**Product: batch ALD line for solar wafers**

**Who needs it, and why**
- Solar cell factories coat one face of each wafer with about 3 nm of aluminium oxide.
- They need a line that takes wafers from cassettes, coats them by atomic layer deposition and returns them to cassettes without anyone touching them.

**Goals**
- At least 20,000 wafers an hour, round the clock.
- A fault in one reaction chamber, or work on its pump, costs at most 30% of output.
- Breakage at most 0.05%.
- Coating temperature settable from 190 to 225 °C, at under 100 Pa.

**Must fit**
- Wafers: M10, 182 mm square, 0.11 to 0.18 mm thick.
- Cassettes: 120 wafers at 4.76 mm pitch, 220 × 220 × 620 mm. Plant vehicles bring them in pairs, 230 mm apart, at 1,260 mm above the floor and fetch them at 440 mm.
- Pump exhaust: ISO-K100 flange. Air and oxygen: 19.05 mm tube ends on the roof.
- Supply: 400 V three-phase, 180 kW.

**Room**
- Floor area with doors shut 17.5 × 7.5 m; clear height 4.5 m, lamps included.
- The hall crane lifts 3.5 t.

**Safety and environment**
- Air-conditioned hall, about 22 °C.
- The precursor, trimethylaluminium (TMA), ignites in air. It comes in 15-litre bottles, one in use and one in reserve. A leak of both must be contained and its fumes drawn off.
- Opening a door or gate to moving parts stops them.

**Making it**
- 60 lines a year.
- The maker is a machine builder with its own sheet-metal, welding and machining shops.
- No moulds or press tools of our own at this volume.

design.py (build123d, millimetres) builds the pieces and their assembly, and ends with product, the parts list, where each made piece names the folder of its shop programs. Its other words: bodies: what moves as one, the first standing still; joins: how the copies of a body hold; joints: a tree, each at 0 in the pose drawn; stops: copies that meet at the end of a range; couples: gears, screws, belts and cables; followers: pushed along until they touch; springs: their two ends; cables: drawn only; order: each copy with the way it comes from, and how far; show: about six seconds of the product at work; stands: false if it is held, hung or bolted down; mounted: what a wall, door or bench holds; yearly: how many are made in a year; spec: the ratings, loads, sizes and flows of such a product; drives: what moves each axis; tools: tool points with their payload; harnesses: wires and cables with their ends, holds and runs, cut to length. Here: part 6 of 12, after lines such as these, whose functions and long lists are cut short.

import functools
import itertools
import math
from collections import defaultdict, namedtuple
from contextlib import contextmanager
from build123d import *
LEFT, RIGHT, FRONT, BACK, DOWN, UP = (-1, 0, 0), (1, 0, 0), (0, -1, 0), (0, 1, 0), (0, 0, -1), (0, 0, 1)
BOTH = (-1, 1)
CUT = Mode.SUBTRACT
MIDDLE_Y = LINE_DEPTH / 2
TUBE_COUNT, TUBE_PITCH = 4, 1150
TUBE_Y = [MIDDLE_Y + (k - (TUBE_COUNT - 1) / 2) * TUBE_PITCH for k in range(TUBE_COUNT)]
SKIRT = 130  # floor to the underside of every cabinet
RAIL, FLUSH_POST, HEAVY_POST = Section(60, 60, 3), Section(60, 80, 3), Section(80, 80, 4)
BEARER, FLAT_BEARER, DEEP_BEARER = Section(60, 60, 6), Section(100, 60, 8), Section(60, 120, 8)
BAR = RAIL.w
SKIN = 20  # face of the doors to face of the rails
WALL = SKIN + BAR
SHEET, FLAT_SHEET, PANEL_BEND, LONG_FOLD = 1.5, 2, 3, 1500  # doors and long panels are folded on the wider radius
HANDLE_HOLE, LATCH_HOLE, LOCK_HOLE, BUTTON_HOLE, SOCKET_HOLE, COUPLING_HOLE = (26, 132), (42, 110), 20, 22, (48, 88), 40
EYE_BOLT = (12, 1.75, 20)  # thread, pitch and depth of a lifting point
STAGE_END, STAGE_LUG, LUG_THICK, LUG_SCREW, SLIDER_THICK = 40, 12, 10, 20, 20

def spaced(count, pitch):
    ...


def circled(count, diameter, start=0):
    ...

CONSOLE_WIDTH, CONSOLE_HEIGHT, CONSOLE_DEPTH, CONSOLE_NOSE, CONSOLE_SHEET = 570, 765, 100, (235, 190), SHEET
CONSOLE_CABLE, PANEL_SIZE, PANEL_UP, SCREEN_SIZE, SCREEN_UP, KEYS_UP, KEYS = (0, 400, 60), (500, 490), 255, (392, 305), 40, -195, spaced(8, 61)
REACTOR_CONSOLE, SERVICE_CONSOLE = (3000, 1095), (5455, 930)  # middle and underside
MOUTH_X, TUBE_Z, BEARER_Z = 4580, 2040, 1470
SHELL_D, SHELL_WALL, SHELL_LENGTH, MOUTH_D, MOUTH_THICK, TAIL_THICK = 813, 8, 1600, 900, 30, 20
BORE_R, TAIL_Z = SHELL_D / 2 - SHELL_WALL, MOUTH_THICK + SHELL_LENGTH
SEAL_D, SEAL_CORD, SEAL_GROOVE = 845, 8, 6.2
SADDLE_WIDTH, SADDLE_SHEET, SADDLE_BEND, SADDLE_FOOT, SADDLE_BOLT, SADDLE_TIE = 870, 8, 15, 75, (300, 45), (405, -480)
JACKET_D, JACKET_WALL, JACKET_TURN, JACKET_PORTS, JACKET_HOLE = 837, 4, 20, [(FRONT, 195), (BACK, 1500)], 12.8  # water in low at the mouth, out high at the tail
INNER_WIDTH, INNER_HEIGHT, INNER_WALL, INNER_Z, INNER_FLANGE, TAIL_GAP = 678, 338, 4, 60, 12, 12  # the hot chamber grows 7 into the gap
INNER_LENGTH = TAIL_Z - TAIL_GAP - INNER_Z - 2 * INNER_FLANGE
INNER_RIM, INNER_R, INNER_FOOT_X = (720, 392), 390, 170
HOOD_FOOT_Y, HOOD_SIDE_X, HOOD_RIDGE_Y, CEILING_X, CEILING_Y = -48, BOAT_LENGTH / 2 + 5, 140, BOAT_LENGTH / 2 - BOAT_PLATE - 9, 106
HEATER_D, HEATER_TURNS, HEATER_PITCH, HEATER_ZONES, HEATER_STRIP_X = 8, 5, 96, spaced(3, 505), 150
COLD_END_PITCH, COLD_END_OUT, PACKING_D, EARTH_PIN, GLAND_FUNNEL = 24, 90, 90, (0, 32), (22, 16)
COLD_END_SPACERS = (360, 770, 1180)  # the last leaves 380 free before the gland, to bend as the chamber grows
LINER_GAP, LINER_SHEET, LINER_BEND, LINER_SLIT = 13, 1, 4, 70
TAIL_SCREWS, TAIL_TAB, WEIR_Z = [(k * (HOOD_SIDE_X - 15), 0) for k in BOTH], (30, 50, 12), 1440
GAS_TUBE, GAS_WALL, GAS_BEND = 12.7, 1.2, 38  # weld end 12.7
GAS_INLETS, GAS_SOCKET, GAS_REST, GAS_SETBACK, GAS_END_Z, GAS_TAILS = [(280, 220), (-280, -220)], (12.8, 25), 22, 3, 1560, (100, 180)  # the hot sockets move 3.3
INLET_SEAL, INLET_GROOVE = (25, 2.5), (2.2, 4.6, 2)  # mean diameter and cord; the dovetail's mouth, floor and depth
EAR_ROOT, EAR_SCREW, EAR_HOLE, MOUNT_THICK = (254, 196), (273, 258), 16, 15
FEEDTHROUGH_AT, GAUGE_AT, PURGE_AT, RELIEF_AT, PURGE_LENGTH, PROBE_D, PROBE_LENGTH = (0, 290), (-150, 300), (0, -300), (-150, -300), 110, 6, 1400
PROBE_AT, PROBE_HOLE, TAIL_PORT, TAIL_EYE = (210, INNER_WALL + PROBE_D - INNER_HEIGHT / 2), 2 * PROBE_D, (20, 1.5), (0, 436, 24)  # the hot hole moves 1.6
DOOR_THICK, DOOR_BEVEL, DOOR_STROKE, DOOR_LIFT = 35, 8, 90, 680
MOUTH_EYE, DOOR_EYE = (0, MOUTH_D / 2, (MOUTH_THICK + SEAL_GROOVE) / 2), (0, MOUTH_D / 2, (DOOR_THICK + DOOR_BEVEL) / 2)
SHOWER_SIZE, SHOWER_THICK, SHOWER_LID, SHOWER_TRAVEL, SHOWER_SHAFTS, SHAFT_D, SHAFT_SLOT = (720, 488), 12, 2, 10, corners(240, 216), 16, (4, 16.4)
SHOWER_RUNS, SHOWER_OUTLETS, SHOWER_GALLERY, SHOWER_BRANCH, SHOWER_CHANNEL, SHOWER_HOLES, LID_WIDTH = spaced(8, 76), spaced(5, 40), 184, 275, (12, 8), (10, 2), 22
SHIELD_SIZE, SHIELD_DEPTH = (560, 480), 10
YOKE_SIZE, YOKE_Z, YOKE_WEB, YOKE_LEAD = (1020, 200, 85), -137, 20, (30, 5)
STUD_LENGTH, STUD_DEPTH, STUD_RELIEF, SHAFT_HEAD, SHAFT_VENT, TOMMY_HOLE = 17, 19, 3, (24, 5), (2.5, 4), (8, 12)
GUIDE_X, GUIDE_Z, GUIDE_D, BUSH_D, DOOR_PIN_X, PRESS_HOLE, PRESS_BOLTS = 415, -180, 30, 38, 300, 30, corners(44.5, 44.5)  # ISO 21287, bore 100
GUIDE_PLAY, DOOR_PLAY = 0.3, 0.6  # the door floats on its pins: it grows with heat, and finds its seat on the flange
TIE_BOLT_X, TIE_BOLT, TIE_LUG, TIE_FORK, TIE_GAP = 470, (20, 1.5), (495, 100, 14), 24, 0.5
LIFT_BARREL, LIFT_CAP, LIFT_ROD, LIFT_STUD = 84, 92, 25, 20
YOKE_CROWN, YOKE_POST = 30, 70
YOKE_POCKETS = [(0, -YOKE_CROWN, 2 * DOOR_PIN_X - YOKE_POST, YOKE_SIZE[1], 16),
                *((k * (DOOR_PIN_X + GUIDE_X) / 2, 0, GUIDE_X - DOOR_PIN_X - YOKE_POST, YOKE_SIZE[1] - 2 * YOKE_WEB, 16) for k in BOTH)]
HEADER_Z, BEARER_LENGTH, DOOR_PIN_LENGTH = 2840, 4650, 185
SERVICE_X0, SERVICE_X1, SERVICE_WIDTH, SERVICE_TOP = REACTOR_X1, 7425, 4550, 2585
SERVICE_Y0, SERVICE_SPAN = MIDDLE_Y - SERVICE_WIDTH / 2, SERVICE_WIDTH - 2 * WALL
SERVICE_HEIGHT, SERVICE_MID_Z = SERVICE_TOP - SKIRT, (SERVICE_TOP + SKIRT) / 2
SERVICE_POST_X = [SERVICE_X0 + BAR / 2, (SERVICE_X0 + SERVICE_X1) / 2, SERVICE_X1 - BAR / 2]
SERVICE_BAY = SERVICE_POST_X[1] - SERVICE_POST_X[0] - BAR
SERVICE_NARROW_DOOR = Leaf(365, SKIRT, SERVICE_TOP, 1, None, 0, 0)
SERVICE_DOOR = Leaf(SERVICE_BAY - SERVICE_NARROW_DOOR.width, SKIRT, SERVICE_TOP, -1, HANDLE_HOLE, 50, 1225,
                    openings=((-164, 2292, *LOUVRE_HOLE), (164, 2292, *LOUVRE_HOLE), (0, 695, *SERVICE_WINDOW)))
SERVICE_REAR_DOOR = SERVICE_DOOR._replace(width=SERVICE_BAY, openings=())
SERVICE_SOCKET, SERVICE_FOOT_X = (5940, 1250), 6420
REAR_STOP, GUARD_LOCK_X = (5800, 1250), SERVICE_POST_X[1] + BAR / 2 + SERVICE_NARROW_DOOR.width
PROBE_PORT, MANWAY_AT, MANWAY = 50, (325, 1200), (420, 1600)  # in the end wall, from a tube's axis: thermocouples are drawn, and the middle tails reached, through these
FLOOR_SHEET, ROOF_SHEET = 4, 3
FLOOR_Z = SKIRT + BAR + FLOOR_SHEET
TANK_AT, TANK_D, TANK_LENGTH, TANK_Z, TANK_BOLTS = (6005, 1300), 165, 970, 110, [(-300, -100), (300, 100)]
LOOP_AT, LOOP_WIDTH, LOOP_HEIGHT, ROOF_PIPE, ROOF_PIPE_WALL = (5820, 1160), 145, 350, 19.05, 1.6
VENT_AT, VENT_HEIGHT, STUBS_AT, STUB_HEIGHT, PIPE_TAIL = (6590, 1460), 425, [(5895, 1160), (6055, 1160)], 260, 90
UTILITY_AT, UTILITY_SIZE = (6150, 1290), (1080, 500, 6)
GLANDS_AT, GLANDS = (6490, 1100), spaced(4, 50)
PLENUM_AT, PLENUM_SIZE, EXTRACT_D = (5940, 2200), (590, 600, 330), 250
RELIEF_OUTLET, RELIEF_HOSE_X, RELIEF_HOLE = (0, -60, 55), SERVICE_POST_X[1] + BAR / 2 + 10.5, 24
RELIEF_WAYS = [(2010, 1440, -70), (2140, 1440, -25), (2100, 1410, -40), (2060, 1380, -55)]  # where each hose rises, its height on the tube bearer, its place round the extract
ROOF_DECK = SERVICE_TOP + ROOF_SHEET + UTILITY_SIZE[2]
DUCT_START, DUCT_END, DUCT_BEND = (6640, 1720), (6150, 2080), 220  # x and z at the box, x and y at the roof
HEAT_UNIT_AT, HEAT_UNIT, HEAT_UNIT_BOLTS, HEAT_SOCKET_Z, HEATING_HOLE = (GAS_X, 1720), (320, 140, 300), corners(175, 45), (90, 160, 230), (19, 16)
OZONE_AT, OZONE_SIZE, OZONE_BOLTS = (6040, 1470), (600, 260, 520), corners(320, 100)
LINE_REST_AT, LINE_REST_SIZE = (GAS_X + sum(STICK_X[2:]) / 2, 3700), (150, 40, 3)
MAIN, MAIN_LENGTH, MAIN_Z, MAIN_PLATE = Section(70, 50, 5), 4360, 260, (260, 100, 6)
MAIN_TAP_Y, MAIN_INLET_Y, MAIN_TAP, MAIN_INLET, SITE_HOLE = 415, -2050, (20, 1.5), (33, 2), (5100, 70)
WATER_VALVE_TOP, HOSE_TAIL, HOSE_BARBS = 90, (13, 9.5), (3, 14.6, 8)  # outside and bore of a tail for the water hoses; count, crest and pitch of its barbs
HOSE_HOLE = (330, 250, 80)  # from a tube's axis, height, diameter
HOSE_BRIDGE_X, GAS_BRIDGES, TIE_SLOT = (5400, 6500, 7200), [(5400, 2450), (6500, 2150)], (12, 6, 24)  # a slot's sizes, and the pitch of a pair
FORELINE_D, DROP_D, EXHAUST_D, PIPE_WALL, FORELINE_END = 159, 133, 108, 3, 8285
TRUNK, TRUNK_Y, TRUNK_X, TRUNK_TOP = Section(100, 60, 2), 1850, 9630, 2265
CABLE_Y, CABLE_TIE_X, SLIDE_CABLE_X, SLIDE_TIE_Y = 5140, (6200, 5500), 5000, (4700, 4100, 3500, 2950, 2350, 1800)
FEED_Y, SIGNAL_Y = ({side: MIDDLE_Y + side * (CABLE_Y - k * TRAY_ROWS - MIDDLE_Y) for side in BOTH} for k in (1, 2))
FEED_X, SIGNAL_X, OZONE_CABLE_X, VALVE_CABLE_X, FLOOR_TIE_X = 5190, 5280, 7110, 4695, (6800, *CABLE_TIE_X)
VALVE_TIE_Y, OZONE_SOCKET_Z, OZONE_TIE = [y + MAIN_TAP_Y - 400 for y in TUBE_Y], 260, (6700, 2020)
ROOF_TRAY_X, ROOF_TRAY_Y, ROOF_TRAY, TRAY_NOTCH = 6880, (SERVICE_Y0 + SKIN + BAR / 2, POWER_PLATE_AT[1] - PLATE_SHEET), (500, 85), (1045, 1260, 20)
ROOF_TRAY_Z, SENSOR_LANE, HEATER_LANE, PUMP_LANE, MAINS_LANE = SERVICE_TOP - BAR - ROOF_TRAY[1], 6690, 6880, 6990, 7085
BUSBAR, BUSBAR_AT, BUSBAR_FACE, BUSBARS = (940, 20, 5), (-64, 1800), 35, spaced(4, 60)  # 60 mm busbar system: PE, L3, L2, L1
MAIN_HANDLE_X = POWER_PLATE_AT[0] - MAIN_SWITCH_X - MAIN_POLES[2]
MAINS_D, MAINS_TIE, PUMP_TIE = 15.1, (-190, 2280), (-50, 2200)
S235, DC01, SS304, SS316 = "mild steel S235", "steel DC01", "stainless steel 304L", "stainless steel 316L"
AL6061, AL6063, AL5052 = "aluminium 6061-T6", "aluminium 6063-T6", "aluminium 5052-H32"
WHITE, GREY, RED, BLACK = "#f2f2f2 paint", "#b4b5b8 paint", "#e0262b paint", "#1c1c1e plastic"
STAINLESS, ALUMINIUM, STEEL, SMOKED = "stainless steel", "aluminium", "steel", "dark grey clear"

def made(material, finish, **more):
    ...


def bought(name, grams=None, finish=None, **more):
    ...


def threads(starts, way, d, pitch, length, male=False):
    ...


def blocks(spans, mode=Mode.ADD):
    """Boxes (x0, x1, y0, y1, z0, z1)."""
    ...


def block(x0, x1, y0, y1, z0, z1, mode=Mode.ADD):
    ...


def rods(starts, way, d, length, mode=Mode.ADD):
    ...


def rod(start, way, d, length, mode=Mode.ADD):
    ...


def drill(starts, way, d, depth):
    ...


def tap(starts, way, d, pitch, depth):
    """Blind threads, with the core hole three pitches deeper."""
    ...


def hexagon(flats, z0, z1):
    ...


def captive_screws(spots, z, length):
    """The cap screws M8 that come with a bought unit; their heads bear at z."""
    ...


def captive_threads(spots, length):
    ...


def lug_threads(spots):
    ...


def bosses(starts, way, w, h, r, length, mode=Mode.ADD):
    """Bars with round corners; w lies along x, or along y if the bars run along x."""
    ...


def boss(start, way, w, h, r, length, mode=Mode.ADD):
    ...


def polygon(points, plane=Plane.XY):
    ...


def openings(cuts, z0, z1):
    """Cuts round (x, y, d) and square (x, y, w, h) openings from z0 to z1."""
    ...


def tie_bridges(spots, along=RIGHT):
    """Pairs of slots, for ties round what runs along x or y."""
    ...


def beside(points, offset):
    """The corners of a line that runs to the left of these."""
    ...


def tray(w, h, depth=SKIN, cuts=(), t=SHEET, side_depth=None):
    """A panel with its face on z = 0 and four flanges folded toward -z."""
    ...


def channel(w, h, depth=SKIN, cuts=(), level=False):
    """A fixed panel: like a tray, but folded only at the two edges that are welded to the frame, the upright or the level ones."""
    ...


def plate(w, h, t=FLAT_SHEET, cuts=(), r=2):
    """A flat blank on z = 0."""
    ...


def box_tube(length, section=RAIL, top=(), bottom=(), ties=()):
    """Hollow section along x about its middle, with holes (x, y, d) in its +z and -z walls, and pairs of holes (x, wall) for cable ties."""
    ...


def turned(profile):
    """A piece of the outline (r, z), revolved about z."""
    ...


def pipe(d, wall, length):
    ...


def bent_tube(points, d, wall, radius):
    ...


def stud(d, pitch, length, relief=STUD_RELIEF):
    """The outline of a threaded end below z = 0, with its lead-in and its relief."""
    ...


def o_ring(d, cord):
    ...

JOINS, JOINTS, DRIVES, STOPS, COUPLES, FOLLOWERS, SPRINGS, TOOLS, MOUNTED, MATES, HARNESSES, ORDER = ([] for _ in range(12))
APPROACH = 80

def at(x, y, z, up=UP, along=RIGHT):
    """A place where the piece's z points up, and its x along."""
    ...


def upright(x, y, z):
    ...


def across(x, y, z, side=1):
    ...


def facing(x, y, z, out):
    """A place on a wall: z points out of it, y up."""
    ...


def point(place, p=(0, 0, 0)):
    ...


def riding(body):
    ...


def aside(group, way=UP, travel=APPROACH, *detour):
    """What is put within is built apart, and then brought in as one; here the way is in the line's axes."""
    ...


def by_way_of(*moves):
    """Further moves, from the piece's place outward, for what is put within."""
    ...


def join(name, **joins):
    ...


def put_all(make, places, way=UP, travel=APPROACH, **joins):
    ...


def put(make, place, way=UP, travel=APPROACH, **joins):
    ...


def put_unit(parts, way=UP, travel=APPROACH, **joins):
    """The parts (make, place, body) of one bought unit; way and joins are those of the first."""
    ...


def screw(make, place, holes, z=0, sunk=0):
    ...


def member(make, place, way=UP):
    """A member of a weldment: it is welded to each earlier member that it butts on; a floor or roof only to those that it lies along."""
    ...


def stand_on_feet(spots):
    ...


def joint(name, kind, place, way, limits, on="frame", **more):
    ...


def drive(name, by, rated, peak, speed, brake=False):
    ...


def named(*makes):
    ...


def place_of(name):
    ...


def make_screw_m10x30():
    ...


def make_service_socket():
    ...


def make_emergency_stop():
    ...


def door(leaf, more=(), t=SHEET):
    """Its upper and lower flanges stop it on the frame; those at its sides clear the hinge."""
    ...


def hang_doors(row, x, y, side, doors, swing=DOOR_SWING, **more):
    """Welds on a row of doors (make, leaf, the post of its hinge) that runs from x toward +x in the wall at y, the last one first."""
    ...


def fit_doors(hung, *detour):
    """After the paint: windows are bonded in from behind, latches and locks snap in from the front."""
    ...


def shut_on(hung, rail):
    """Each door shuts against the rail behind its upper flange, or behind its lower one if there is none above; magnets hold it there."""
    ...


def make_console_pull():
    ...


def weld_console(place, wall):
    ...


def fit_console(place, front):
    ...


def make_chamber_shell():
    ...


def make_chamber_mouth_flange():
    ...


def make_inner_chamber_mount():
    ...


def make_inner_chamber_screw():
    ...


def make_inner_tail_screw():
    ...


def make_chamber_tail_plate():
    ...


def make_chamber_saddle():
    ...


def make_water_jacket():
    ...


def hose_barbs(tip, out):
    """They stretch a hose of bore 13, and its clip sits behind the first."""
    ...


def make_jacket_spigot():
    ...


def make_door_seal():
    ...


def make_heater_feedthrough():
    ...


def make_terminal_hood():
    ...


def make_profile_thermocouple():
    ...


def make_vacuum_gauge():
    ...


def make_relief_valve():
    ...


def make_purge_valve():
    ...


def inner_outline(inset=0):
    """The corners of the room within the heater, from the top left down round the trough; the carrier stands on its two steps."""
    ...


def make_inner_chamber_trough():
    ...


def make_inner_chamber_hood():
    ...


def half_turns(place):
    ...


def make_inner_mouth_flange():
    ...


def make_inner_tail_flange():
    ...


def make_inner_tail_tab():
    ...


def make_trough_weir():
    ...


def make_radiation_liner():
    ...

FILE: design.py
def zone_heater(zone):
    """Five turns round the inner chamber; both cold ends rise from its roof and run out through the tail plate."""
    lift = HEATER_D / 2 + 0.1
    bend, x, top = 2 * INNER_WALL + lift, spaced(3, COLD_END_PITCH)[zone], INNER_HEIGHT / 2 + lift
    hull = [p for k, p in enumerate(inner_outline(2 * INNER_WALL)) if k not in (2, 5)]
    turn = [Vector(p) for p in beside([(x, hull[0][1]), *hull, (x, hull[0][1])], -bend)]
    run = list(itertools.accumulate((b - a).length for a, b in zip(turn, turn[1:])))
    z0 = (INNER_LENGTH - HEATER_TURNS * HEATER_PITCH) / 2 + HEATER_ZONES[zone]
    z1, tip = z0 + HEATER_TURNS * HEATER_PITCH, TAIL_Z + TAIL_THICK + COLD_END_OUT - INNER_Z - INNER_FLANGE
    turns = [(p.X, p.Y, z0 + HEATER_PITCH * (n + s / run[-1])) for n in range(HEATER_TURNS) for p, s in zip(turn[1:-1], run)]
    low, high = (FEEDTHROUGH_AT[1] + y for y in spaced(2, COLD_END_PITCH))
    with BuildPart() as heater:
        with BuildLine():
            Polyline((x, high, tip), (x, high, z0), (x, top, z0), *turns, (x, top, z1), (x, low, z1), (x, low, tip))
        with BuildSketch(Plane((x, high, tip), z_dir=DOWN)):
            Circle(HEATER_D / 2)
        sweep(transition=Transition.RIGHT)  # the bought element's bends are drawn as mitres
        add([Pos(x, y, tip) * turned([(0, 0), (HEATER_D / 2 - 0.2, 0), (2, 3), (2, 14), (0, 14)]) for y in (low, high)])  # terminal studs M4 on tapered beads
    return heater.part


@bought("three-zone tubular heater 400 V 18 kW: three formed elements 8 on two spacer bars and three spacer plates", 10_600, "blackened steel", material=SS316)
def make_tube_heater():
    with BuildPart() as heater:
        blocks([(k * HEATER_STRIP_X - 2, k * HEATER_STRIP_X + 2, INNER_HEIGHT / 2, INNER_HEIGHT / 2 + LINER_GAP - 0.2, 0.2, INNER_LENGTH - 0.2) for k in BOTH])
        for z in COLD_END_SPACERS:  # they stand on the hood, and hold the cold ends in the gland's pattern
            block(-HEATER_STRIP_X - 2, HEATER_STRIP_X + 2, CEILING_Y + INNER_WALL, INNER_HEIGHT / 2, z, z + 2)
            block(-COLD_END_PITCH - 7, COLD_END_PITCH + 7, INNER_HEIGHT / 2, FEEDTHROUGH_AT[1] + COLD_END_PITCH, z, z + 2)
        add([zone_heater(zone) for zone in range(len(HEATER_ZONES))])
    return heater.part


def gas_line(points):
    return bent_tube(points, GAS_TUBE, GAS_WALL, GAS_BEND)


def inlet_route(gas):
    """From the inner mouth flange, through the tail plate, down to a weld end 12.7 on the rear side of the tube."""
    (x, y), length = GAS_INLETS[gas], TAIL_Z + TAIL_THICK + GAS_TAILS[gas] - INNER_Z - GAS_SETBACK
    across_ = GAS_INLETS[0][0] - x
    return list(dict.fromkeys([(0, 0, 0), (0, 0, length), (across_, 0, length), (across_, GAS_END_Z - TUBE_Z - y, length)]))


@made(SS316, STAINLESS)
def make_precursor_line():
    return gas_line(inlet_route(0))


@made(SS316, STAINLESS)
def make_oxidant_line():
    return gas_line(inlet_route(1))


DOOR_PINS = [(k * DOOR_PIN_X, 0) for k in BOTH]


@made(AL6061, ALUMINIUM, threads=[*threads([(x, y, DOOR_THICK) for x, y in SHOWER_SHAFTS], DOWN, 10, 1.5, STUD_DEPTH),
                                   *threads([(x, y, 0) for x, y in DOOR_PINS], UP, 16, 1.5, STUD_DEPTH)])
def make_chamber_door():
    r = MOUTH_D / 2
    with BuildPart() as lid:
        add(turned([(0, 0), (r - DOOR_BEVEL, 0), (r, DOOR_BEVEL), (r, DOOR_THICK), (0, DOOR_THICK)]))
        tap([(x, y, DOOR_THICK) for x, y in SHOWER_SHAFTS], DOWN, 10, 1.5, STUD_DEPTH)
        tap([(0, 0), *DOOR_PINS], UP, 16, 1.5, STUD_DEPTH)
        tap([DOOR_EYE], FRONT, *EYE_BOLT)
    return lid.part


def shower_blank():
    with BuildPart() as blank:
        with BuildSketch():
            Rectangle(*SHOWER_SIZE)
            Circle(INNER_R, mode=Mode.INTERSECT)
            for x, y in SHOWER_SHAFTS:  # radial slots keep it centred as it grows
                with Locations((x, y)):
                    SlotCenterToCenter(*SHAFT_SLOT, math.degrees(math.atan2(y, x)), mode=CUT)
        extrude(amount=SHOWER_THICK)
    return blank.part


def shower_channels():
    """The start and the run of one comb's gallery, of its spur to the inlet, and of its branches."""
    x, y = GAS_INLETS[0]
    return [(SHOWER_RUNS[1], SHOWER_GALLERY, x - SHOWER_RUNS[1], 0), (x, SHOWER_GALLERY, 0, y - SHOWER_GALLERY),
            *((run, SHOWER_GALLERY - SHOWER_BRANCH, 0, SHOWER_BRANCH) for run in SHOWER_RUNS[1::2])]


def shower_comb(width):
    with BuildSketch() as comb:
        for x, y, dx, dy in shower_channels():
            with Locations((x + dx / 2, y + dy / 2)):
                SlotCenterToCenter(dx + dy, width, 90 if dy else 0)
    return comb.face()


def inlet_dovetail():
    """It keeps its ring when the plate is drawn off the hot flange."""
    r, (mouth, floor, depth) = INLET_SEAL[0] / 2, INLET_GROOVE
    return [(r - mouth / 2, SHOWER_THICK), (r - floor / 2, SHOWER_THICK - depth), (r + floor / 2, SHOWER_THICK - depth), (r + mouth / 2, SHOWER_THICK)]


@made(SS316, STAINLESS)
def make_shower_plate():
    width, depth = SHOWER_CHANNEL
    combs, groove = [place * shower_comb(width) for place in half_turns(Pos())], turned(inlet_dovetail())
    with BuildPart() as shower:  # two interlaced combs of channels keep the reactants apart; one corner inlet each
        add(shower_blank())
        extrude(combs, depth, dir=UP, mode=CUT)
        drill(GAS_INLETS, UP, SHOWER_HOLES[0], SHOWER_THICK)
        add([Pos(p) * groove for p in GAS_INLETS], mode=CUT)
        drill([(run, outlet) for run in SHOWER_RUNS for outlet in SHOWER_OUTLETS], UP, SHOWER_HOLES[1], SHOWER_THICK)
    return shower.part


@made(SS316, STAINLESS)
def make_shower_lid():
    with BuildPart() as lid:  # one for each comb, seal-welded all round
        extrude(shower_comb(LID_WIDTH), SHOWER_LID, dir=UP)
    return lid.part


@bought("O-ring 22.5 x 2.5, FFKM for 325 C", 1, "black rubber", material="rubber FFKM")
def make_inlet_seal():
    return o_ring(*INLET_SEAL)


SHAFT_LENGTH = INNER_Z + SHOWER_TRAVEL


@made("stainless steel 17-4PH", STAINLESS, threads=threads([(0, 0, -STUD_RELIEF)], DOWN, 10, 1.5, STUD_LENGTH - STUD_RELIEF, male=True))
def make_shower_shaft():
    with BuildPart() as shaft:
        add(turned([*stud(10, 1.5, STUD_LENGTH), (SHAFT_D / 2, 0), (SHAFT_D / 2, SHAFT_LENGTH), (0, SHAFT_LENGTH)]))
        hexagon(SHAFT_HEAD[0], SHAFT_LENGTH, SHAFT_LENGTH + SHAFT_HEAD[1])
        drill([(0, 0, -STUD_LENGTH)], UP, SHAFT_VENT[0], STUD_LENGTH + SHAFT_VENT[1] + 2)  # vents the blind thread in the door
        drill([(0, SHAFT_D / 2, SHAFT_VENT[1])], FRONT, SHAFT_VENT[0] - 0.5, SHAFT_D / 2)
    return shaft.part


@bought("compression spring 3.2 x 26 x 53, 6.5 active coils, ground, solid at 27.2, nickel alloy X-750, 13.4 N a mm", 40, STAINLESS, material="nickel alloy 625")
def make_shower_spring():
    return pipe(26, 3.2, INNER_Z - SHOWER_THICK - SHIELD_DEPTH)


@made(SS304, "chrome")
def make_heat_shield():
    return channel(*SHIELD_SIZE, SHIELD_DEPTH, [(x, y, SHAFT_D + 0.5) for x, y in SHOWER_SHAFTS], level=True)


GUIDE_THREAD = threads([(0, 0, -STUD_RELIEF)], DOWN, 16, 1.5, STUD_LENGTH - STUD_RELIEF, male=True)
GUIDE_ROD_LENGTH = HEADER_Z + FLAT_BEARER.h + 25 - BEARER_Z


@made("hardened shaft steel", "chrome", threads=GUIDE_THREAD)
def make_door_guide_pin():
    return guide_rod(DOOR_PIN_LENGTH, DOOR_PLAY)


@made("hardened shaft steel", "chrome", threads=GUIDE_THREAD)
def make_door_guide_rod():
    return guide_rod(GUIDE_ROD_LENGTH, GUIDE_PLAY)


def guide_outline(length, play):
    r = (GUIDE_D - play) / 2
    return [*stud(16, 1.5, STUD_LENGTH), (r - 1, 0), (r, 1), (r, length - 1), (r - 1, length), (0, length)]


def guide_rod(length, play):
    with BuildPart() as guide:
        add(turned(guide_outline(length, play)))
        drill([(GUIDE_D / 2, 0, length - TOMMY_HOLE[1])], LEFT, TOMMY_HOLE[0], GUIDE_D)  # for a tommy bar
    return guide.part


@bought("self-lubricating bronze bush 30 x 38 x 200", 720, "brass", material="sintered bronze")
def make_lift_bush():
    return pipe(BUSH_D, (BUSH_D - GUIDE_D) / 2, YOKE_SIZE[1])


@bought("self-lubricating bronze bush 30 x 38 x 85", 300, "brass", material="sintered bronze")
def make_door_bush():
    return pipe(BUSH_D, (BUSH_D - GUIDE_D) / 2, YOKE_SIZE[2])


@made(AL6061, ALUMINIUM)
def make_door_yoke():
    (w, h, depth), axis = YOKE_SIZE, GUIDE_Z - YOKE_Z
    with BuildPart() as yoke:
        block(-w / 2, w / 2, -h / 2, h / 2, -depth, 0)
        for x, y, *size in YOKE_POCKETS:
            boss((x, y, -YOKE_WEB), DOWN, *size, depth, CUT)
        drill([(k * GUIDE_X, -h / 2, axis) for k in BOTH], BACK, BUSH_D, h)
        drill(DOOR_PINS, DOWN, BUSH_D, depth)
        openings([(0, 0, PRESS_HOLE), *((x, y, 8) for x, y in PRESS_BOLTS)], -YOKE_WEB, 0)
        drill([(0, h / 2, axis)], FRONT, LIFT_STUD, YOKE_CROWN)
        bosses([(k * TIE_BOLT_X, -h / 2, 0) for k in BOTH], DOWN, TIE_FORK, h + TIE_FORK + 4, 10, depth, CUT)  # the forks come down over the tie bolts
        extrude(polygon(yoke_lead(), Plane.YZ), w, both=True, mode=CUT)
    return yoke.part


def yoke_lead():
    """What is cut from the yoke's lower edge, so that it slips behind the heads of the tie bolts."""
    y, z, (run, rise) = -YOKE_SIZE[1] / 2, -YOKE_SIZE[2], YOKE_LEAD
    return [(y - run, z + 2 * rise), (y - run, z - rise), (y + 2 * run, z - rise)]


@bought("tie bolt M20 x 1.5 x 237, A2-70, with flange head 44 and lock nut", 760, STAINLESS, material=SS304, threads=threads([(0, 0, 0)], DOWN, *TIE_BOLT, TIE_LUG[2], male=True))
def make_door_tie_bolt():
    head = YOKE_SIZE[2] + TIE_GAP - YOKE_Z
    with BuildPart() as bolt:  # two of them lead the door's closing force from the yoke back into the tube
        rod((0, 0, -TIE_LUG[2]), UP, TIE_BOLT[0], head + TIE_LUG[2])
        hexagon(30, 0, 10)
        rod((0, 0, head), UP, 44, 5)
        hexagon(30, head, head + 18)
    return bolt.part


PRESS_CYLINDER = "compact air cylinder 100 x 95, ISO 21287, with two reed switches and four through screws M8"  # 5 of its stroke are left when the door is shut
LIFT_CYLINDER = "round air cylinder 80 x 680 with rod lock and two reed switches"


@bought(PRESS_CYLINDER, 3750, ALUMINIUM, threads=captive_threads(PRESS_BOLTS, 16))
def make_door_cylinder():
    length = 162
    with BuildPart() as barrel:
        boss((0, 0, 0), UP, 124, 124, 12, length)
        drill([(0, 0)], UP, 25.4, length - 12)
        drill([(*p, length) for p in PRESS_BOLTS], DOWN, 15, 8)
        captive_screws(PRESS_BOLTS, length - 8, 170)
    return barrel.part


@bought(PRESS_CYLINDER, 650, "chrome", threads=threads([(0, 0, 0)], UP, 16, 1.5, 17, male=True))
def make_door_cylinder_rod():
    return turned([(0, -165), (12.5, -165), (12.5, 0), (8, 0), (8, 17), (0, 17)])


@bought(LIFT_CYLINDER, 7200, STAINLESS, threads=threads([(0, 0, 0)], DOWN, 45, 1.5, 30, male=True))
def make_door_lift_cylinder():
    top, bore, barrel, cap = DOOR_LIFT + 130, LIFT_ROD / 2 + 0.2, LIFT_BARREL / 2, LIFT_CAP / 2
    return turned([(bore, -30), (22.5, -30), (22.5, 0), (cap, 0), (cap, 100), (barrel, 100), (barrel, top - 40), (cap, top - 40), (cap, top), (0, top), (0, top - 20), (bore, top - 20)])


@bought(LIFT_CYLINDER, 3400, "chrome", threads=threads([(0, 0, 0)], DOWN, LIFT_STUD, 1.5, 28, male=True))
def make_door_lift_rod():
    length = HEADER_Z + FLAT_BEARER.h + 100 - TUBE_Z - YOKE_SIZE[1] / 2
    return turned([(0, -28), (LIFT_STUD / 2, -28), (LIFT_STUD / 2, 0), (LIFT_ROD / 2, 0), (LIFT_ROD / 2, length), (0, length)])


def jacket_places(y):
    """Of a tube's jacket, and of its inlet and outlet."""
    jacket = facing(MOUTH_X + MOUTH_THICK, y, TUBE_Z, RIGHT) * Rot(0, 0, -JACKET_TURN)
    return [jacket, *(jacket * at(0, k * (JACKET_D / 2 - JACKET_WALL), z, (0, k, 0), (k, 0, 0)) for (_, k, _), z in JACKET_PORTS)]


def build_tube(number, y, deliveries):
    """Gives the tail plate and the inner mouth flange."""
    mouth = facing(MOUTH_X, y, TUBE_Z, RIGHT)
    saddles = [mouth * Pos(0, 0, x + SADDLE_BOLT[1] - MOUTH_X) for x in SERVICE_POST_X[:2]]
    with aside(f"tube {number}", (-1, 0, 0.01), 2000):
        shell = put(make_chamber_shell, mouth * Pos(0, 0, MOUTH_THICK))
        rim = put(make_chamber_mouth_flange, mouth, DOWN, weld=shell)
        sleeve, *spigots = jacket_places(y)
        jacket = put(make_water_jacket, sleeve, travel=TAIL_Z, weld=rim)
        tail = put(make_chamber_tail_plate, mouth * Pos(0, 0, TAIL_Z), weld=[shell, jacket])
        for spigot in spigots:
            put(make_jacket_spigot, spigot, weld=jacket)
        put(make_heater_feedthrough, mouth * Pos(*FEEDTHROUGH_AT, TAIL_Z + TAIL_THICK), weld=tail)
        put_all(make_chamber_saddle, saddles, FRONT, 250, weld=jacket)
        start = mouth * Pos(0, 0, INNER_Z + INNER_FLANGE)
        end = start * Pos(0, 0, INNER_LENGTH)
        put_all(make_inner_chamber_mount, half_turns(start), DOWN, 120, weld=shell)
        lines = [put(make, mouth * Pos(*spot, INNER_Z + GAS_SETBACK), travel=TAIL_Z, weld=tail) for make, spot in zip((make_precursor_line, make_oxidant_line), GAS_INLETS)]
        with aside(f"inner chamber {number}", LEFT, TAIL_Z + 2 * COLD_END_OUT):
            trough = put(make_inner_chamber_trough, start)
            put(make_trough_weir, mouth * Pos(0, INNER_WALL - INNER_HEIGHT / 2, WEIR_Z), BACK, INNER_HEIGHT, weld=trough)
            hood = put(make_inner_chamber_hood, start, BACK, weld=trough)
            put_all(make_inner_tail_tab, [end * Pos(*p, -TAIL_TAB[2]) for p in TAIL_SCREWS], weld=hood)
            flange = put(make_inner_mouth_flange, mouth * Pos(0, 0, INNER_Z), DOWN, weld=[trough, hood])
            put(make_tube_heater, start, travel=INNER_LENGTH)
            with aside(f"liner {number}", RIGHT, TAIL_Z + COLD_END_OUT):
                cap = put(make_inner_tail_flange, end)
                first = put(make_radiation_liner, start * Pos(0, 0, INNER_LENGTH / 2), RIGHT, weld=cap)
                put(make_radiation_liner, place_of(first) * Rot(0, 180, 0), RIGHT, weld=[cap, first])
            screw(make_inner_tail_screw, end, TAIL_SCREWS, INNER_FLANGE)
        screw(make_inner_chamber_screw, mouth * at(0, 0, INNER_Z, DOWN), [(k * EAR_SCREW[0], -k * EAR_SCREW[1]) for k in BOTH], sunk=INNER_Z)
        for make, spot, travel in ((make_profile_thermocouple, PROBE_AT, PROBE_LENGTH), (make_vacuum_gauge, GAUGE_AT, APPROACH), (make_purge_valve, PURGE_AT, APPROACH),
                                   (make_relief_valve, RELIEF_AT, APPROACH), (make_terminal_hood, FEEDTHROUGH_AT, 2 * APPROACH)):
            put(make, mouth * Pos(*spot, TAIL_Z + TAIL_THICK), travel=travel)
        put(make_door_seal, mouth * Pos(0, 0, SEAL_GROOVE - SEAL_CORD / 2), DOWN)
    for saddle in saddles:
        with by_way_of((-200, 0, 0), (0, 0, -300)):
            screw(make_screw_m10x30, saddle * at(0, BEARER_Z - TUBE_Z, -SADDLE_BOLT[1], BACK), [(k * SADDLE_BOLT[0], 0) for k in BOTH], SADDLE_SHEET)
    for line, delivery in zip(lines, deliveries):
        join(line, weld=delivery)
    return tail, flange


def build_tube_door(number, y, inner_flange_copy):
    """One stroke shuts both chambers: the shower plate stops on the inner flange, and its springs yield until the door seals."""
    press, lift, shower = f"tube door {number}", f"door lift {number}", f"shower plate {number}"
    mouth = facing(MOUTH_X, y, TUBE_Z, RIGHT)
    back, seat, yoke_face = mouth * Pos(0, 0, -DOOR_THICK), INNER_Z - SHOWER_THICK, mouth * Pos(0, 0, YOKE_Z)
    with aside(f"door {number}", LEFT, 400):
        with riding(press):
            put(make_chamber_door, back)
            put(make_heat_shield, mouth * Pos(0, 0, SHIELD_DEPTH))
            springs = put_all(make_shower_spring, [mouth * Pos(*p, SHIELD_DEPTH) for p in SHOWER_SHAFTS])
            with aside(shower + " weldment", RIGHT), riding(shower):
                face = put(make_shower_plate, mouth * Pos(0, 0, seat))
                put_all(make_shower_lid, half_turns(mouth * Pos(0, 0, seat - SHOWER_LID)), DOWN, weld=face)
                put_all(make_inlet_seal, [mouth * Pos(*p, INNER_Z - INLET_GROOVE[2] + INLET_SEAL[1] / 2) for p in GAS_INLETS])
            shafts = put_all(make_shower_shaft, [mouth * Pos(*p, 0) for p in SHOWER_SHAFTS], travel=100)
            put_all(make_door_guide_pin, [back * at(*p, 0, DOWN) for p in DOOR_PINS])
        with aside(f"yoke {number}", LEFT, 200), riding(lift):
            yoke = put(make_door_yoke, yoke_face)
            put_all(make_lift_bush, [mouth * at(k * GUIDE_X, -YOKE_SIZE[1] / 2, GUIDE_Z, BACK) for k in BOTH], travel=YOKE_SIZE[1], press=yoke)
            put_all(make_door_bush, [yoke_face * at(*p, 0, DOWN) for p in DOOR_PINS], travel=YOKE_SIZE[2], press=yoke)
            cylinder = put_unit([(make_door_cylinder, yoke_face * at(0, 0, -YOKE_WEB, DOWN)), (make_door_cylinder_rod, back, press)], travel=200)
    with by_way_of((0, 0, -130), (-400, 0, 0)):  # up into the yoke's forks, and then screwed home
        put_all(make_door_tie_bolt, [mouth * at(k * TIE_BOLT_X, 0, 0, DOWN, BACK) for k in BOTH], travel=TIE_LUG[2] + 2)
    x = MOUTH_X + GUIDE_Z
    put_all(make_door_guide_rod, [Pos(x, y + k * GUIDE_X, BEARER_Z) for k in BOTH], travel=1500)
    hanger = Pos(x, y, TUBE_Z + YOKE_SIZE[1] / 2)
    hoist = put_unit([(make_door_lift_cylinder, Pos(x, y, HEADER_Z + FLAT_BEARER.h)), (make_door_lift_rod, hanger, lift)], travel=850)
    joint(lift, "slide", hanger, UP, (0, DOOR_LIFT), after={press: DOOR_STROKE})
    joint(press, "slide", back, DOWN, (0, DOOR_STROKE), on=lift)
    joint(shower, "slide", mouth * Pos(0, 0, seat), UP, (0, SHOWER_TRAVEL), on=press)
    drive(lift, hoist, 2450, 2720, 200, brake=True)
    drive(press, cylinder, 4400, 5100, 60)
    FOLLOWERS.append({"joint": shower, "between": [face, inner_flange_copy], "toward": 1})
    STOPS.append({"joint": shower, "at": SHOWER_TRAVEL, "between": [face, shafts[0]]})
    for spring, p in zip(springs, SHOWER_SHAFTS):
        SPRINGS.append({"copy": spring, "from": [press, point(mouth, (*p, SHIELD_DEPTH))], "to": [shower, point(mouth, (*p, seat))]})


# ======== Service cabinet: the tubes lie in its upper half, gas and power equipment below them

@made(S235, WHITE)
def make_service_post():
    return box_tube(SERVICE_HEIGHT, FLUSH_POST._replace(wall=4))


@made(S235, WHITE)
def make_service_side_rail():
    return box_tube(SERVICE_BAY, bottom=interlock_holes([GUARD_LOCK_X], sum(SERVICE_POST_X[1:]) / 2))


@made(S235, WHITE)
def make_service_cross_rail():
    return box_tube(SERVICE_SPAN)


@made(S235, WHITE)
def make_tube_bearer():
    return box_tube(SERVICE_SPAN, DEEP_BEARER, top=[(y - MIDDLE_Y + k * SADDLE_BOLT[0], 0, 10) for y in TUBE_Y for k in BOTH])


@made(S235, WHITE)
def make_tube_bearer_leg():
    return box_tube(BEARER_Z - DEEP_BEARER.h - SKIRT - BAR)


FLOOR_X, FLOOR_Y = SERVICE_POST_X[1] - SKIN / 2 - 1, {k: MIDDLE_Y + k * (SERVICE_SPAN + BAR) / 4 for k in BOTH}


@made(DC01, GREY)
def make_service_floor():
    """The rear half is the front half turned over, so each has the openings of both."""
    bridges = tie_bridges([*GAS_BRIDGES, OZONE_TIE, *((x, y + HOSE_HOLE[0]) for x in HOSE_BRIDGE_X for y in TUBE_Y), *((x, CABLE_Y) for x in CABLE_TIE_X)])
    bridges += tie_bridges([(x, y[1]) for x in FLOOR_TIE_X for y in (FEED_Y, SIGNAL_Y)])
    bridges += tie_bridges([*itertools.product((SLIDE_CABLE_X, FEED_X, SIGNAL_X, OZONE_CABLE_X), SLIDE_TIE_Y), *((VALVE_CABLE_X, y) for y in VALVE_TIE_Y)], BACK)
    site = (SITE_HOLE[0], MIDDLE_Y + MAIN_INLET_Y, SITE_HOLE[1])  # the site's water hose comes up here
    taps = [(u + x, v + y, 8) for (u, v), bolts in ((OZONE_AT, OZONE_BOLTS), (HEAT_UNIT_AT, HEAT_UNIT_BOLTS)) for x, y in bolts]
    cuts = {(x - FLOOR_X, round(MIDDLE_Y - abs(y - MIDDLE_Y) - FLOOR_Y[-1], 1), *size) for x, y, *size in (site, *bridges, *taps)}
    return plate(SERVICE_X1 - SERVICE_X0 - SKIN - 2, (SERVICE_SPAN - BAR) / 2 - 4, FLOOR_SHEET, sorted(cuts))


def service_roof(cuts=()):
    return plate(SERVICE_X1 - SERVICE_X0, SERVICE_WIDTH / 2, ROOF_SHEET, [(x - SERVICE_POST_X[1], y - SERVICE_Y0 - SERVICE_WIDTH / 4, *size) for x, y, *size in cuts])

@made(DC01, WHITE)
def make_service_front_roof():
    slots = [(PLENUM_AT[0] - 110, PLENUM_AT[1] + y, 240, 16) for y in spaced(6, 90)]  # they throttle the cabinet's air, so that the gas box draws
    return service_roof([(*UTILITY_AT, UTILITY_SIZE[0] - 60, UTILITY_SIZE[1] - 60), (*DUCT_END, EXHAUST_D), *((RELIEF_HOSE_X, y, RELIEF_HOLE) for y, *_ in RELIEF_WAYS), *slots])


@made(DC01, WHITE)
def make_service_rear_roof():
    return service_roof()


ROOF_PIPES = [LOOP_AT, (LOOP_AT[0] + LOOP_WIDTH, LOOP_AT[1]), VENT_AT, *STUBS_AT]


@made(SS304, STAINLESS)
def make_utility_plate():
    cuts = [*((*p, ROOF_PIPE) for p in ROOF_PIPES), *((GLANDS_AT[0] + x, GLANDS_AT[1], 25) for x in GLANDS)]
    cuts += [(LOOP_AT[0], TANK_AT[1], 50), *((TANK_AT[0] + x, TANK_AT[1] + y, 8) for x, y in TANK_BOLTS)]
    return plate(*UTILITY_SIZE, [(x - UTILITY_AT[0], y - UTILITY_AT[1], d) for x, y, d in cuts], r=10)


@bought("nitrogen buffer tank 19 l, 10 bar, on two feet with captive screws M8, with outlet regulator 2 bar and weld end", 14_000, "#8e8f92 paint", material=SS304,
        threads=lug_threads(TANK_BOLTS))
def make_buffer_tank():
    r, end = TANK_D / 2, TANK_LENGTH / 2
    with BuildPart() as tank:
        rod((-end, 0, TANK_Z), RIGHT, TANK_D, TANK_LENGTH)
        fillet(tank.edges().filter_by(GeomType.CIRCLE), r - 15)
        outlet = (LOOP_AT[0] - TANK_AT[0], 0, -PIPE_TAIL)
        add(Pos(outlet) * turned([(0, 0), (ROOF_PIPE / 2, 0), (ROOF_PIPE / 2, 35), (24, 35), (24, 100), (12, 104), (12, PIPE_TAIL + TANK_Z), (0, PIPE_TAIL + TANK_Z)]))
        drill([outlet], UP, ROOF_PIPE - 2 * ROOF_PIPE_WALL, PIPE_TAIL + TANK_Z)
        drill([(70 - end, 0, TANK_Z)], RIGHT, TANK_D - 6, TANK_LENGTH - 140)
        rod((-end - 60, 0, TANK_Z), RIGHT, 27, 65)
        drill([(-end - 60, 0, TANK_Z)], RIGHT, 15, 140)
        rods([(x, 2 - r, TANK_Z) for x in (-400, -290)], FRONT, 16, 25)
        rods([(x, -r - 20, TANK_Z + 15) for x in (-400, -290)], FRONT, 80, 28)  # gauges of the tank and its outlet
        add(Pos(-230, 0, TANK_Z + r - 2) * turned([(0, 0), (9, 0), (9, 20), (17, 24), (17, 70), (8, 85), (0, 85)]))  # relief valve
        blocks([span for x, _ in TANK_BOLTS for span in ((x - 25, x + 25, -115, 115, 0, LUG_THICK), (x - 4, x + 4, -50, 50, 0, TANK_Z - r + 2))])
        captive_screws(TANK_BOLTS, LUG_THICK, LUG_SCREW)
    return tank.part


def supply_line(points):
    return bent_tube(points, ROOF_PIPE, ROOF_PIPE_WALL, GAS_BEND)


LOOP_ROUTE = [(0, 0, -PIPE_TAIL), (0, 0, LOOP_HEIGHT), (LOOP_WIDTH, 0, LOOP_HEIGHT), (LOOP_WIDTH, 0, -PIPE_TAIL)]


@made(SS316, STAINLESS)
def make_roof_pipe_loop():
    return supply_line(LOOP_ROUTE)


@made(SS316, STAINLESS)
def make_roof_vent_pipe():
    return pipe(ROOF_PIPE, ROOF_PIPE_WALL, VENT_HEIGHT + PIPE_TAIL)  # weld end 19.05


@made(SS316, STAINLESS)
def make_roof_supply_pipe():
    return pipe(ROOF_PIPE, ROOF_PIPE_WALL, STUB_HEIGHT + PIPE_TAIL)  # weld end 19.05


@bought("cable gland M25", 45, "#b4b5b8 plastic", material="PA6", threads=threads([(0, 0, 0)], DOWN, 25, 1.5, 10, male=True))
def make_cable_gland():
    with BuildPart() as gland:
        add(turned([(0, -10), (12.5, -10), (12.5, 18), (17, 18), (17, 52), (11, 62), (0, 62)]))
        extrude(polygon(circled(6, 38)), 10)
        drill([(0, 0, -10)], UP, MAINS_D + 0.1, 72)
    return gland.part


@made(DC01, "#d0d0d2 paint")
def make_extract_plenum():
    return tray(*PLENUM_SIZE, [(0, 0, EXTRACT_D)], FLAT_SHEET)


def service_wall(cuts):
    return channel(SERVICE_BAY, SERVICE_HEIGHT, cuts=[(x - sum(SERVICE_POST_X[:2]) / 2, z - SERVICE_MID_Z, *size) for x, z, *size in cuts])


@made(DC01, WHITE)
def make_service_console_panel():
    return service_wall([(SERVICE_CONSOLE[0], SERVICE_CONSOLE[1] + CONSOLE_CABLE[1], CONSOLE_CABLE[2]), (*SERVICE_SOCKET, *SOCKET_HOLE)])


@made(DC01, WHITE)
def make_service_rear_panel():
    return service_wall([(sum(SERVICE_POST_X[:2]) - REAR_STOP[0], REAR_STOP[1], BUTTON_HOLE)])


END_SEAMS = [MIDDLE_Y - SERVICE_SPAN / 2, *(MIDDLE_Y + y for y in spaced(TUBE_COUNT - 1, TUBE_PITCH)), MIDDLE_Y + SERVICE_SPAN / 2]


def service_end_panel(k, more=(), access=(PROBE_AT[0], TUBE_Z + PROBE_AT[1], PROBE_PORT)):
    y0, y1 = END_SEAMS[k:k + 2]
    cuts = [*((TUBE_Y[k] + y, *rest) for y, *rest in ((0, TUBE_Z, FORELINE_D + 11), HOSE_HOLE, access)), *more]
    return channel(y1 - y0, SERVICE_HEIGHT, cuts=[(y - (y0 + y1) / 2, z - SERVICE_MID_Z, *size) for y, z, *size in cuts])


@made(DC01, WHITE)
def make_service_front_end_panel():
    return service_end_panel(0, [(TRUNK_Y, TRUNK_TOP - TRUNK.h / 2, TRUNK.w - 12, TRUNK.h - 12)])


@made(DC01, WHITE)
def make_service_manway_panel():
    return service_end_panel(1, access=(*MANWAY_AT, *MANWAY))


@bought("weld-in access hatch 420 x 1600, steel, with a gasketed cover on twelve captive screws", 14_000, WHITE, material=DC01)
def make_service_hatch():
    w, h = MANWAY
    with BuildPart() as hatch:
        boss((0, 0, 0), DOWN, w - 1, h - 1, 4, 15)
        boss((0, 0, 0), UP, w + 40, h + 40, 6, 2)
        boss((0, 0, 2), UP, w + 10, h + 10, 6, 4)
        rods([(k * (w / 2 - 10), y, 6) for k in BOTH for y in spaced(6, 300)], UP, 13, 5)
        bosses([(x, 0, 6) for x in spaced(2, 240)], DOWN, 36, 130, 8, 16, CUT)  # grips
    return hatch.part


@made(DC01, WHITE)
def make_service_rear_end_panel():
    return service_end_panel(3)


@made(DC01, WHITE)
def make_service_narrow_door():
    return door(SERVICE_NARROW_DOOR)


@made(DC01, WHITE)
def make_service_door():
    return door(SERVICE_DOOR)


@made(DC01, WHITE)
def make_service_rear_door():
    return door(SERVICE_REAR_DOOR, [(sum(SERVICE_POST_X[1:]) / 2 - MAIN_HANDLE_X, BUSBAR_AT[1] - SERVICE_MID_Z, COUPLING_HOLE)])


def build_service_cabinet():
    half, low, top = SERVICE_WIDTH / 2, SKIRT + BAR / 2, SERVICE_TOP - BAR / 2
    rail_y, bays = half - SKIN - BAR / 2, [SERVICE_POST_X[1] + x for x in spaced(2, SERVICE_BAY + BAR)]
    cross_x, deck = (*SERVICE_POST_X[:2], SERVICE_POST_X[2] - SKIN), ROOF_DECK
    with aside("service cabinet"):
        post, sill = {}, {}
        member(make_service_cross_rail, across(cross_x[1], MIDDLE_Y, low))
        for k in BOTH:
            post[1, k] = member(make_service_post, upright(SERVICE_POST_X[1], MIDDLE_Y + k * (half - WALL / 2), SERVICE_MID_Z), RIGHT)
            for i, x in zip((0, 2), bays):
                sill[i, k] = member(make_service_side_rail, at(x, MIDDLE_Y + k * rail_y, low))
                post[i, k] = member(make_service_post, upright(SERVICE_POST_X[i], MIDDLE_Y + k * (half - WALL / 2), SERVICE_MID_Z), RIGHT)
                member(make_service_side_rail, at(x, MIDDLE_Y + k * rail_y, top))
        for x, z in [*((x, low) for x in cross_x[::2]), *((x, top) for x in cross_x)]:
            member(make_service_cross_rail, across(x, MIDDLE_Y, z))
        for x in cross_x[:2]:
            member(make_tube_bearer_leg, upright(x, MIDDLE_Y, (SKIRT + BAR + BEARER_Z - DEEP_BEARER.h) / 2), RIGHT)
            member(make_tube_bearer, across(x, MIDDLE_Y, BEARER_Z - DEEP_BEARER.h / 2))
        stand_on_feet([(x, MIDDLE_Y + k * rail_y) for x in (cross_x[0], SERVICE_FOOT_X, cross_x[2]) for k in BOTH] + [(x, MIDDLE_Y + 1.5 * BAR) for x in cross_x[:2]])
        roof = {}
        floors = [member(make_service_floor, at(FLOOR_X, FLOOR_Y[k], SKIRT + BAR + FLOOR_SHEET * (k > 0), (0, 0, -k)), (0, 0, -k)) for k in BOTH]
        weld_mains(floors)
        put(make_line_rest, facing(*LINE_REST_AT, FLOOR_Z, FRONT), BACK, weld=floors[1])
        put(make_roof_tray, Pos(ROOF_TRAY_X, 0, ROOF_TRAY_Z), DOWN, weld=named(make_service_side_rail)[3])
        for k, make in zip(BOTH, (make_service_front_roof, make_service_rear_roof)):
            roof[k] = member(make, Pos(SERVICE_POST_X[1], MIDDLE_Y + k * half / 2, SERVICE_TOP))
        utility = member(make_utility_plate, Pos(*UTILITY_AT, SERVICE_TOP + ROOF_SHEET))
        put(make_extract_plenum, Pos(*PLENUM_AT, SERVICE_TOP + ROOF_SHEET + PLENUM_SIZE[2]), weld=roof[-1])
        MATES.append([put(make_roof_vent_pipe, Pos(*VENT_AT, deck - PIPE_TAIL), travel=2 * PIPE_TAIL, weld=utility), "weld end 19.05", [*VENT_AT, deck + VENT_HEIGHT], UP])
        air_feed = fit_mains()
        supplies = put_all(make_roof_supply_pipe, [Pos(*p, deck - PIPE_TAIL) for p in STUBS_AT], travel=2 * PIPE_TAIL, weld=utility)
        join(supplies[0], weld=air_feed)
        MATES.extend([name, "weld end 19.05", [*p, deck + STUB_HEIGHT], UP] for name, p in zip(supplies, STUBS_AT))
        put(make_roof_pipe_loop, Pos(*LOOP_AT, deck), travel=2 * PIPE_TAIL, weld=utility)
        ends = [post[2, -1]]
        for k, make in enumerate((make_service_front_end_panel, make_service_manway_panel, make_service_manway_panel, make_service_rear_end_panel)):
            ends.append(put(make, facing(SERVICE_X1, sum(END_SEAMS[k:k + 2]) / 2, SERVICE_MID_Z, RIGHT), weld=ends[-1]))
        join(ends[-1], weld=post[2, 1])
        for y, panel in zip(TUBE_Y[1:3], ends[2:]):
            put(make_service_hatch, facing(SERVICE_X1, y + MANWAY_AT[0], MANWAY_AT[1], RIGHT), weld=panel)
        walls = [put(make, facing(bays[0], MIDDLE_Y + k * half, SERVICE_MID_Z, (0, k, 0)), weld=[post[0, k], post[1, k]])
                 for k, make in zip(BOTH, (make_service_console_panel, make_service_rear_panel))]
        door_x = SERVICE_POST_X[1] + BAR / 2
        put(make_frame_interlock, at(GUARD_LOCK_X, MIDDLE_Y - rail_y, SERVICE_TOP - BAR, DOWN))
        doors = hang_doors("service", door_x, SERVICE_Y0, -1, [(make_service_narrow_door, SERVICE_NARROW_DOOR, post[1, -1]), (make_service_door, SERVICE_DOOR, post[2, -1])])
        doors += hang_doors("service rear", door_x, MIDDLE_Y + half, 1, [(make_service_rear_door, SERVICE_REAR_DOOR, post[1, 1])])
        shut_on(doors, make_service_side_rail)
        console = facing(SERVICE_CONSOLE[0], SERVICE_Y0, SERVICE_CONSOLE[1], FRONT)
        front = weld_console(console, walls[0])
        put(make_emergency_stop, facing(REAR_STOP[0], MIDDLE_Y + half, REAR_STOP[1], BACK), snap=walls[1])
        fit_console(console, front)
        chin = math.degrees(math.atan2(CONSOLE_NOSE[1] - CONSOLE_DEPTH, CONSOLE_NOSE[0]))
        put(make_console_pull, console * Pos(0, *CONSOLE_NOSE) * Rot(chin, 0, 0) * Pos(0, -55, 0), glue=front)
        fit_doors(doors)
        with riding(doors[-1].body):
            put(make_main_switch_handle, facing(MAIN_HANDLE_X, MIDDLE_Y + half, BUSBAR_AT[1], BACK), snap=doors[-1].name)
        put(make_service_socket, facing(SERVICE_SOCKET[0], SERVICE_Y0, SERVICE_SOCKET[1], FRONT), snap=walls[0])
        put(make_buffer_tank, Pos(*TANK_AT, deck))
        put_all(make_cable_gland, [Pos(GLANDS_AT[0] + x, GLANDS_AT[1], deck) for x in GLANDS])
    return ends[1], doors[-1], sill[2, 1]


# ======== Air and water headers. Water enters at the rear and leaves at the front, so that all four tubes draw alike.

MAIN_TAPS = [*(y - MIDDLE_Y + MAIN_TAP_Y for y in TUBE_Y), 0]
MAIN_TOP = MAIN_Z + MAIN.h / 2


@made(SS304, STAINLESS, threads=[*threads([(MAIN_INLET_Y, 0, MAIN.h / 2)], DOWN, *MAIN_INLET, MAIN.wall),
                                 *threads([(x, 0, MAIN.h / 2) for x in MAIN_TAPS], DOWN, *MAIN_TAP, MAIN.wall)])
def make_utility_header():
    return box_tube(MAIN_LENGTH, MAIN, top=[(MAIN_INLET_Y, 0, MAIN_INLET[0]), *((x, 0, MAIN_TAP[0]) for x in MAIN_TAPS)])


@made(SS304, STAINLESS)
def make_header_end_plate():
    return plate(*MAIN_PLATE, r=3)


def header_stem(thread, height):
    """What screws into a header and seals on its face."""
    rod((0, 0, -8), UP, thread, 8 + height)
    hexagon(thread + 8, 0, 12)


def stem_thread(size):
    return threads([(0, 0, 0)], DOWN, *size, 8, male=True)


@bought("angle ball valve DN25, M33 x 2 with EPDM seal, hose tail 32", 1100, STAINLESS, material=SS316, threads=stem_thread(MAIN_INLET))
def make_water_stop_valve():
    with BuildPart() as valve:
        header_stem(MAIN_INLET[0], 30)
        add(turned([(0, 24), (27, 24), (27, 84), (9, 90), (9, 104), (0, 104)]))
        rod((0, 0, 56), RIGHT, 32, 62)
        boss((20, 0, 104), UP, 80, 20, 6, 5)  # lever
        drill([(0, 0, -8)], UP, 26, 80)
        drill([(0, 0, 56)], RIGHT, 25, 62)
    return valve.part


@bought("ball valve DN10, M20 x 1.5 with EPDM seal, hose tail 13", 190, "brass", material="brass CW617N", threads=stem_thread(MAIN_TAP))
def make_tube_water_valve():
    with BuildPart() as valve:  # it shuts off one tube with its pot and pump while the others run
        header_stem(MAIN_TAP[0], 20)
        hexagon(26, 16, 60)
        rod((0, 0, 0), UP, HOSE_TAIL[0], WATER_VALVE_TOP)
        hose_barbs((0, 0, WATER_VALVE_TOP), UP)
        rod((0, 0, 38), FRONT, 12, 24)
        boss((0, -24, 38), FRONT, 10, 44, 4, 10)  # wing handle
        drill([(0, 0, -8)], UP, HOSE_TAIL[1], WATER_VALVE_TOP + 8)
    return valve.part
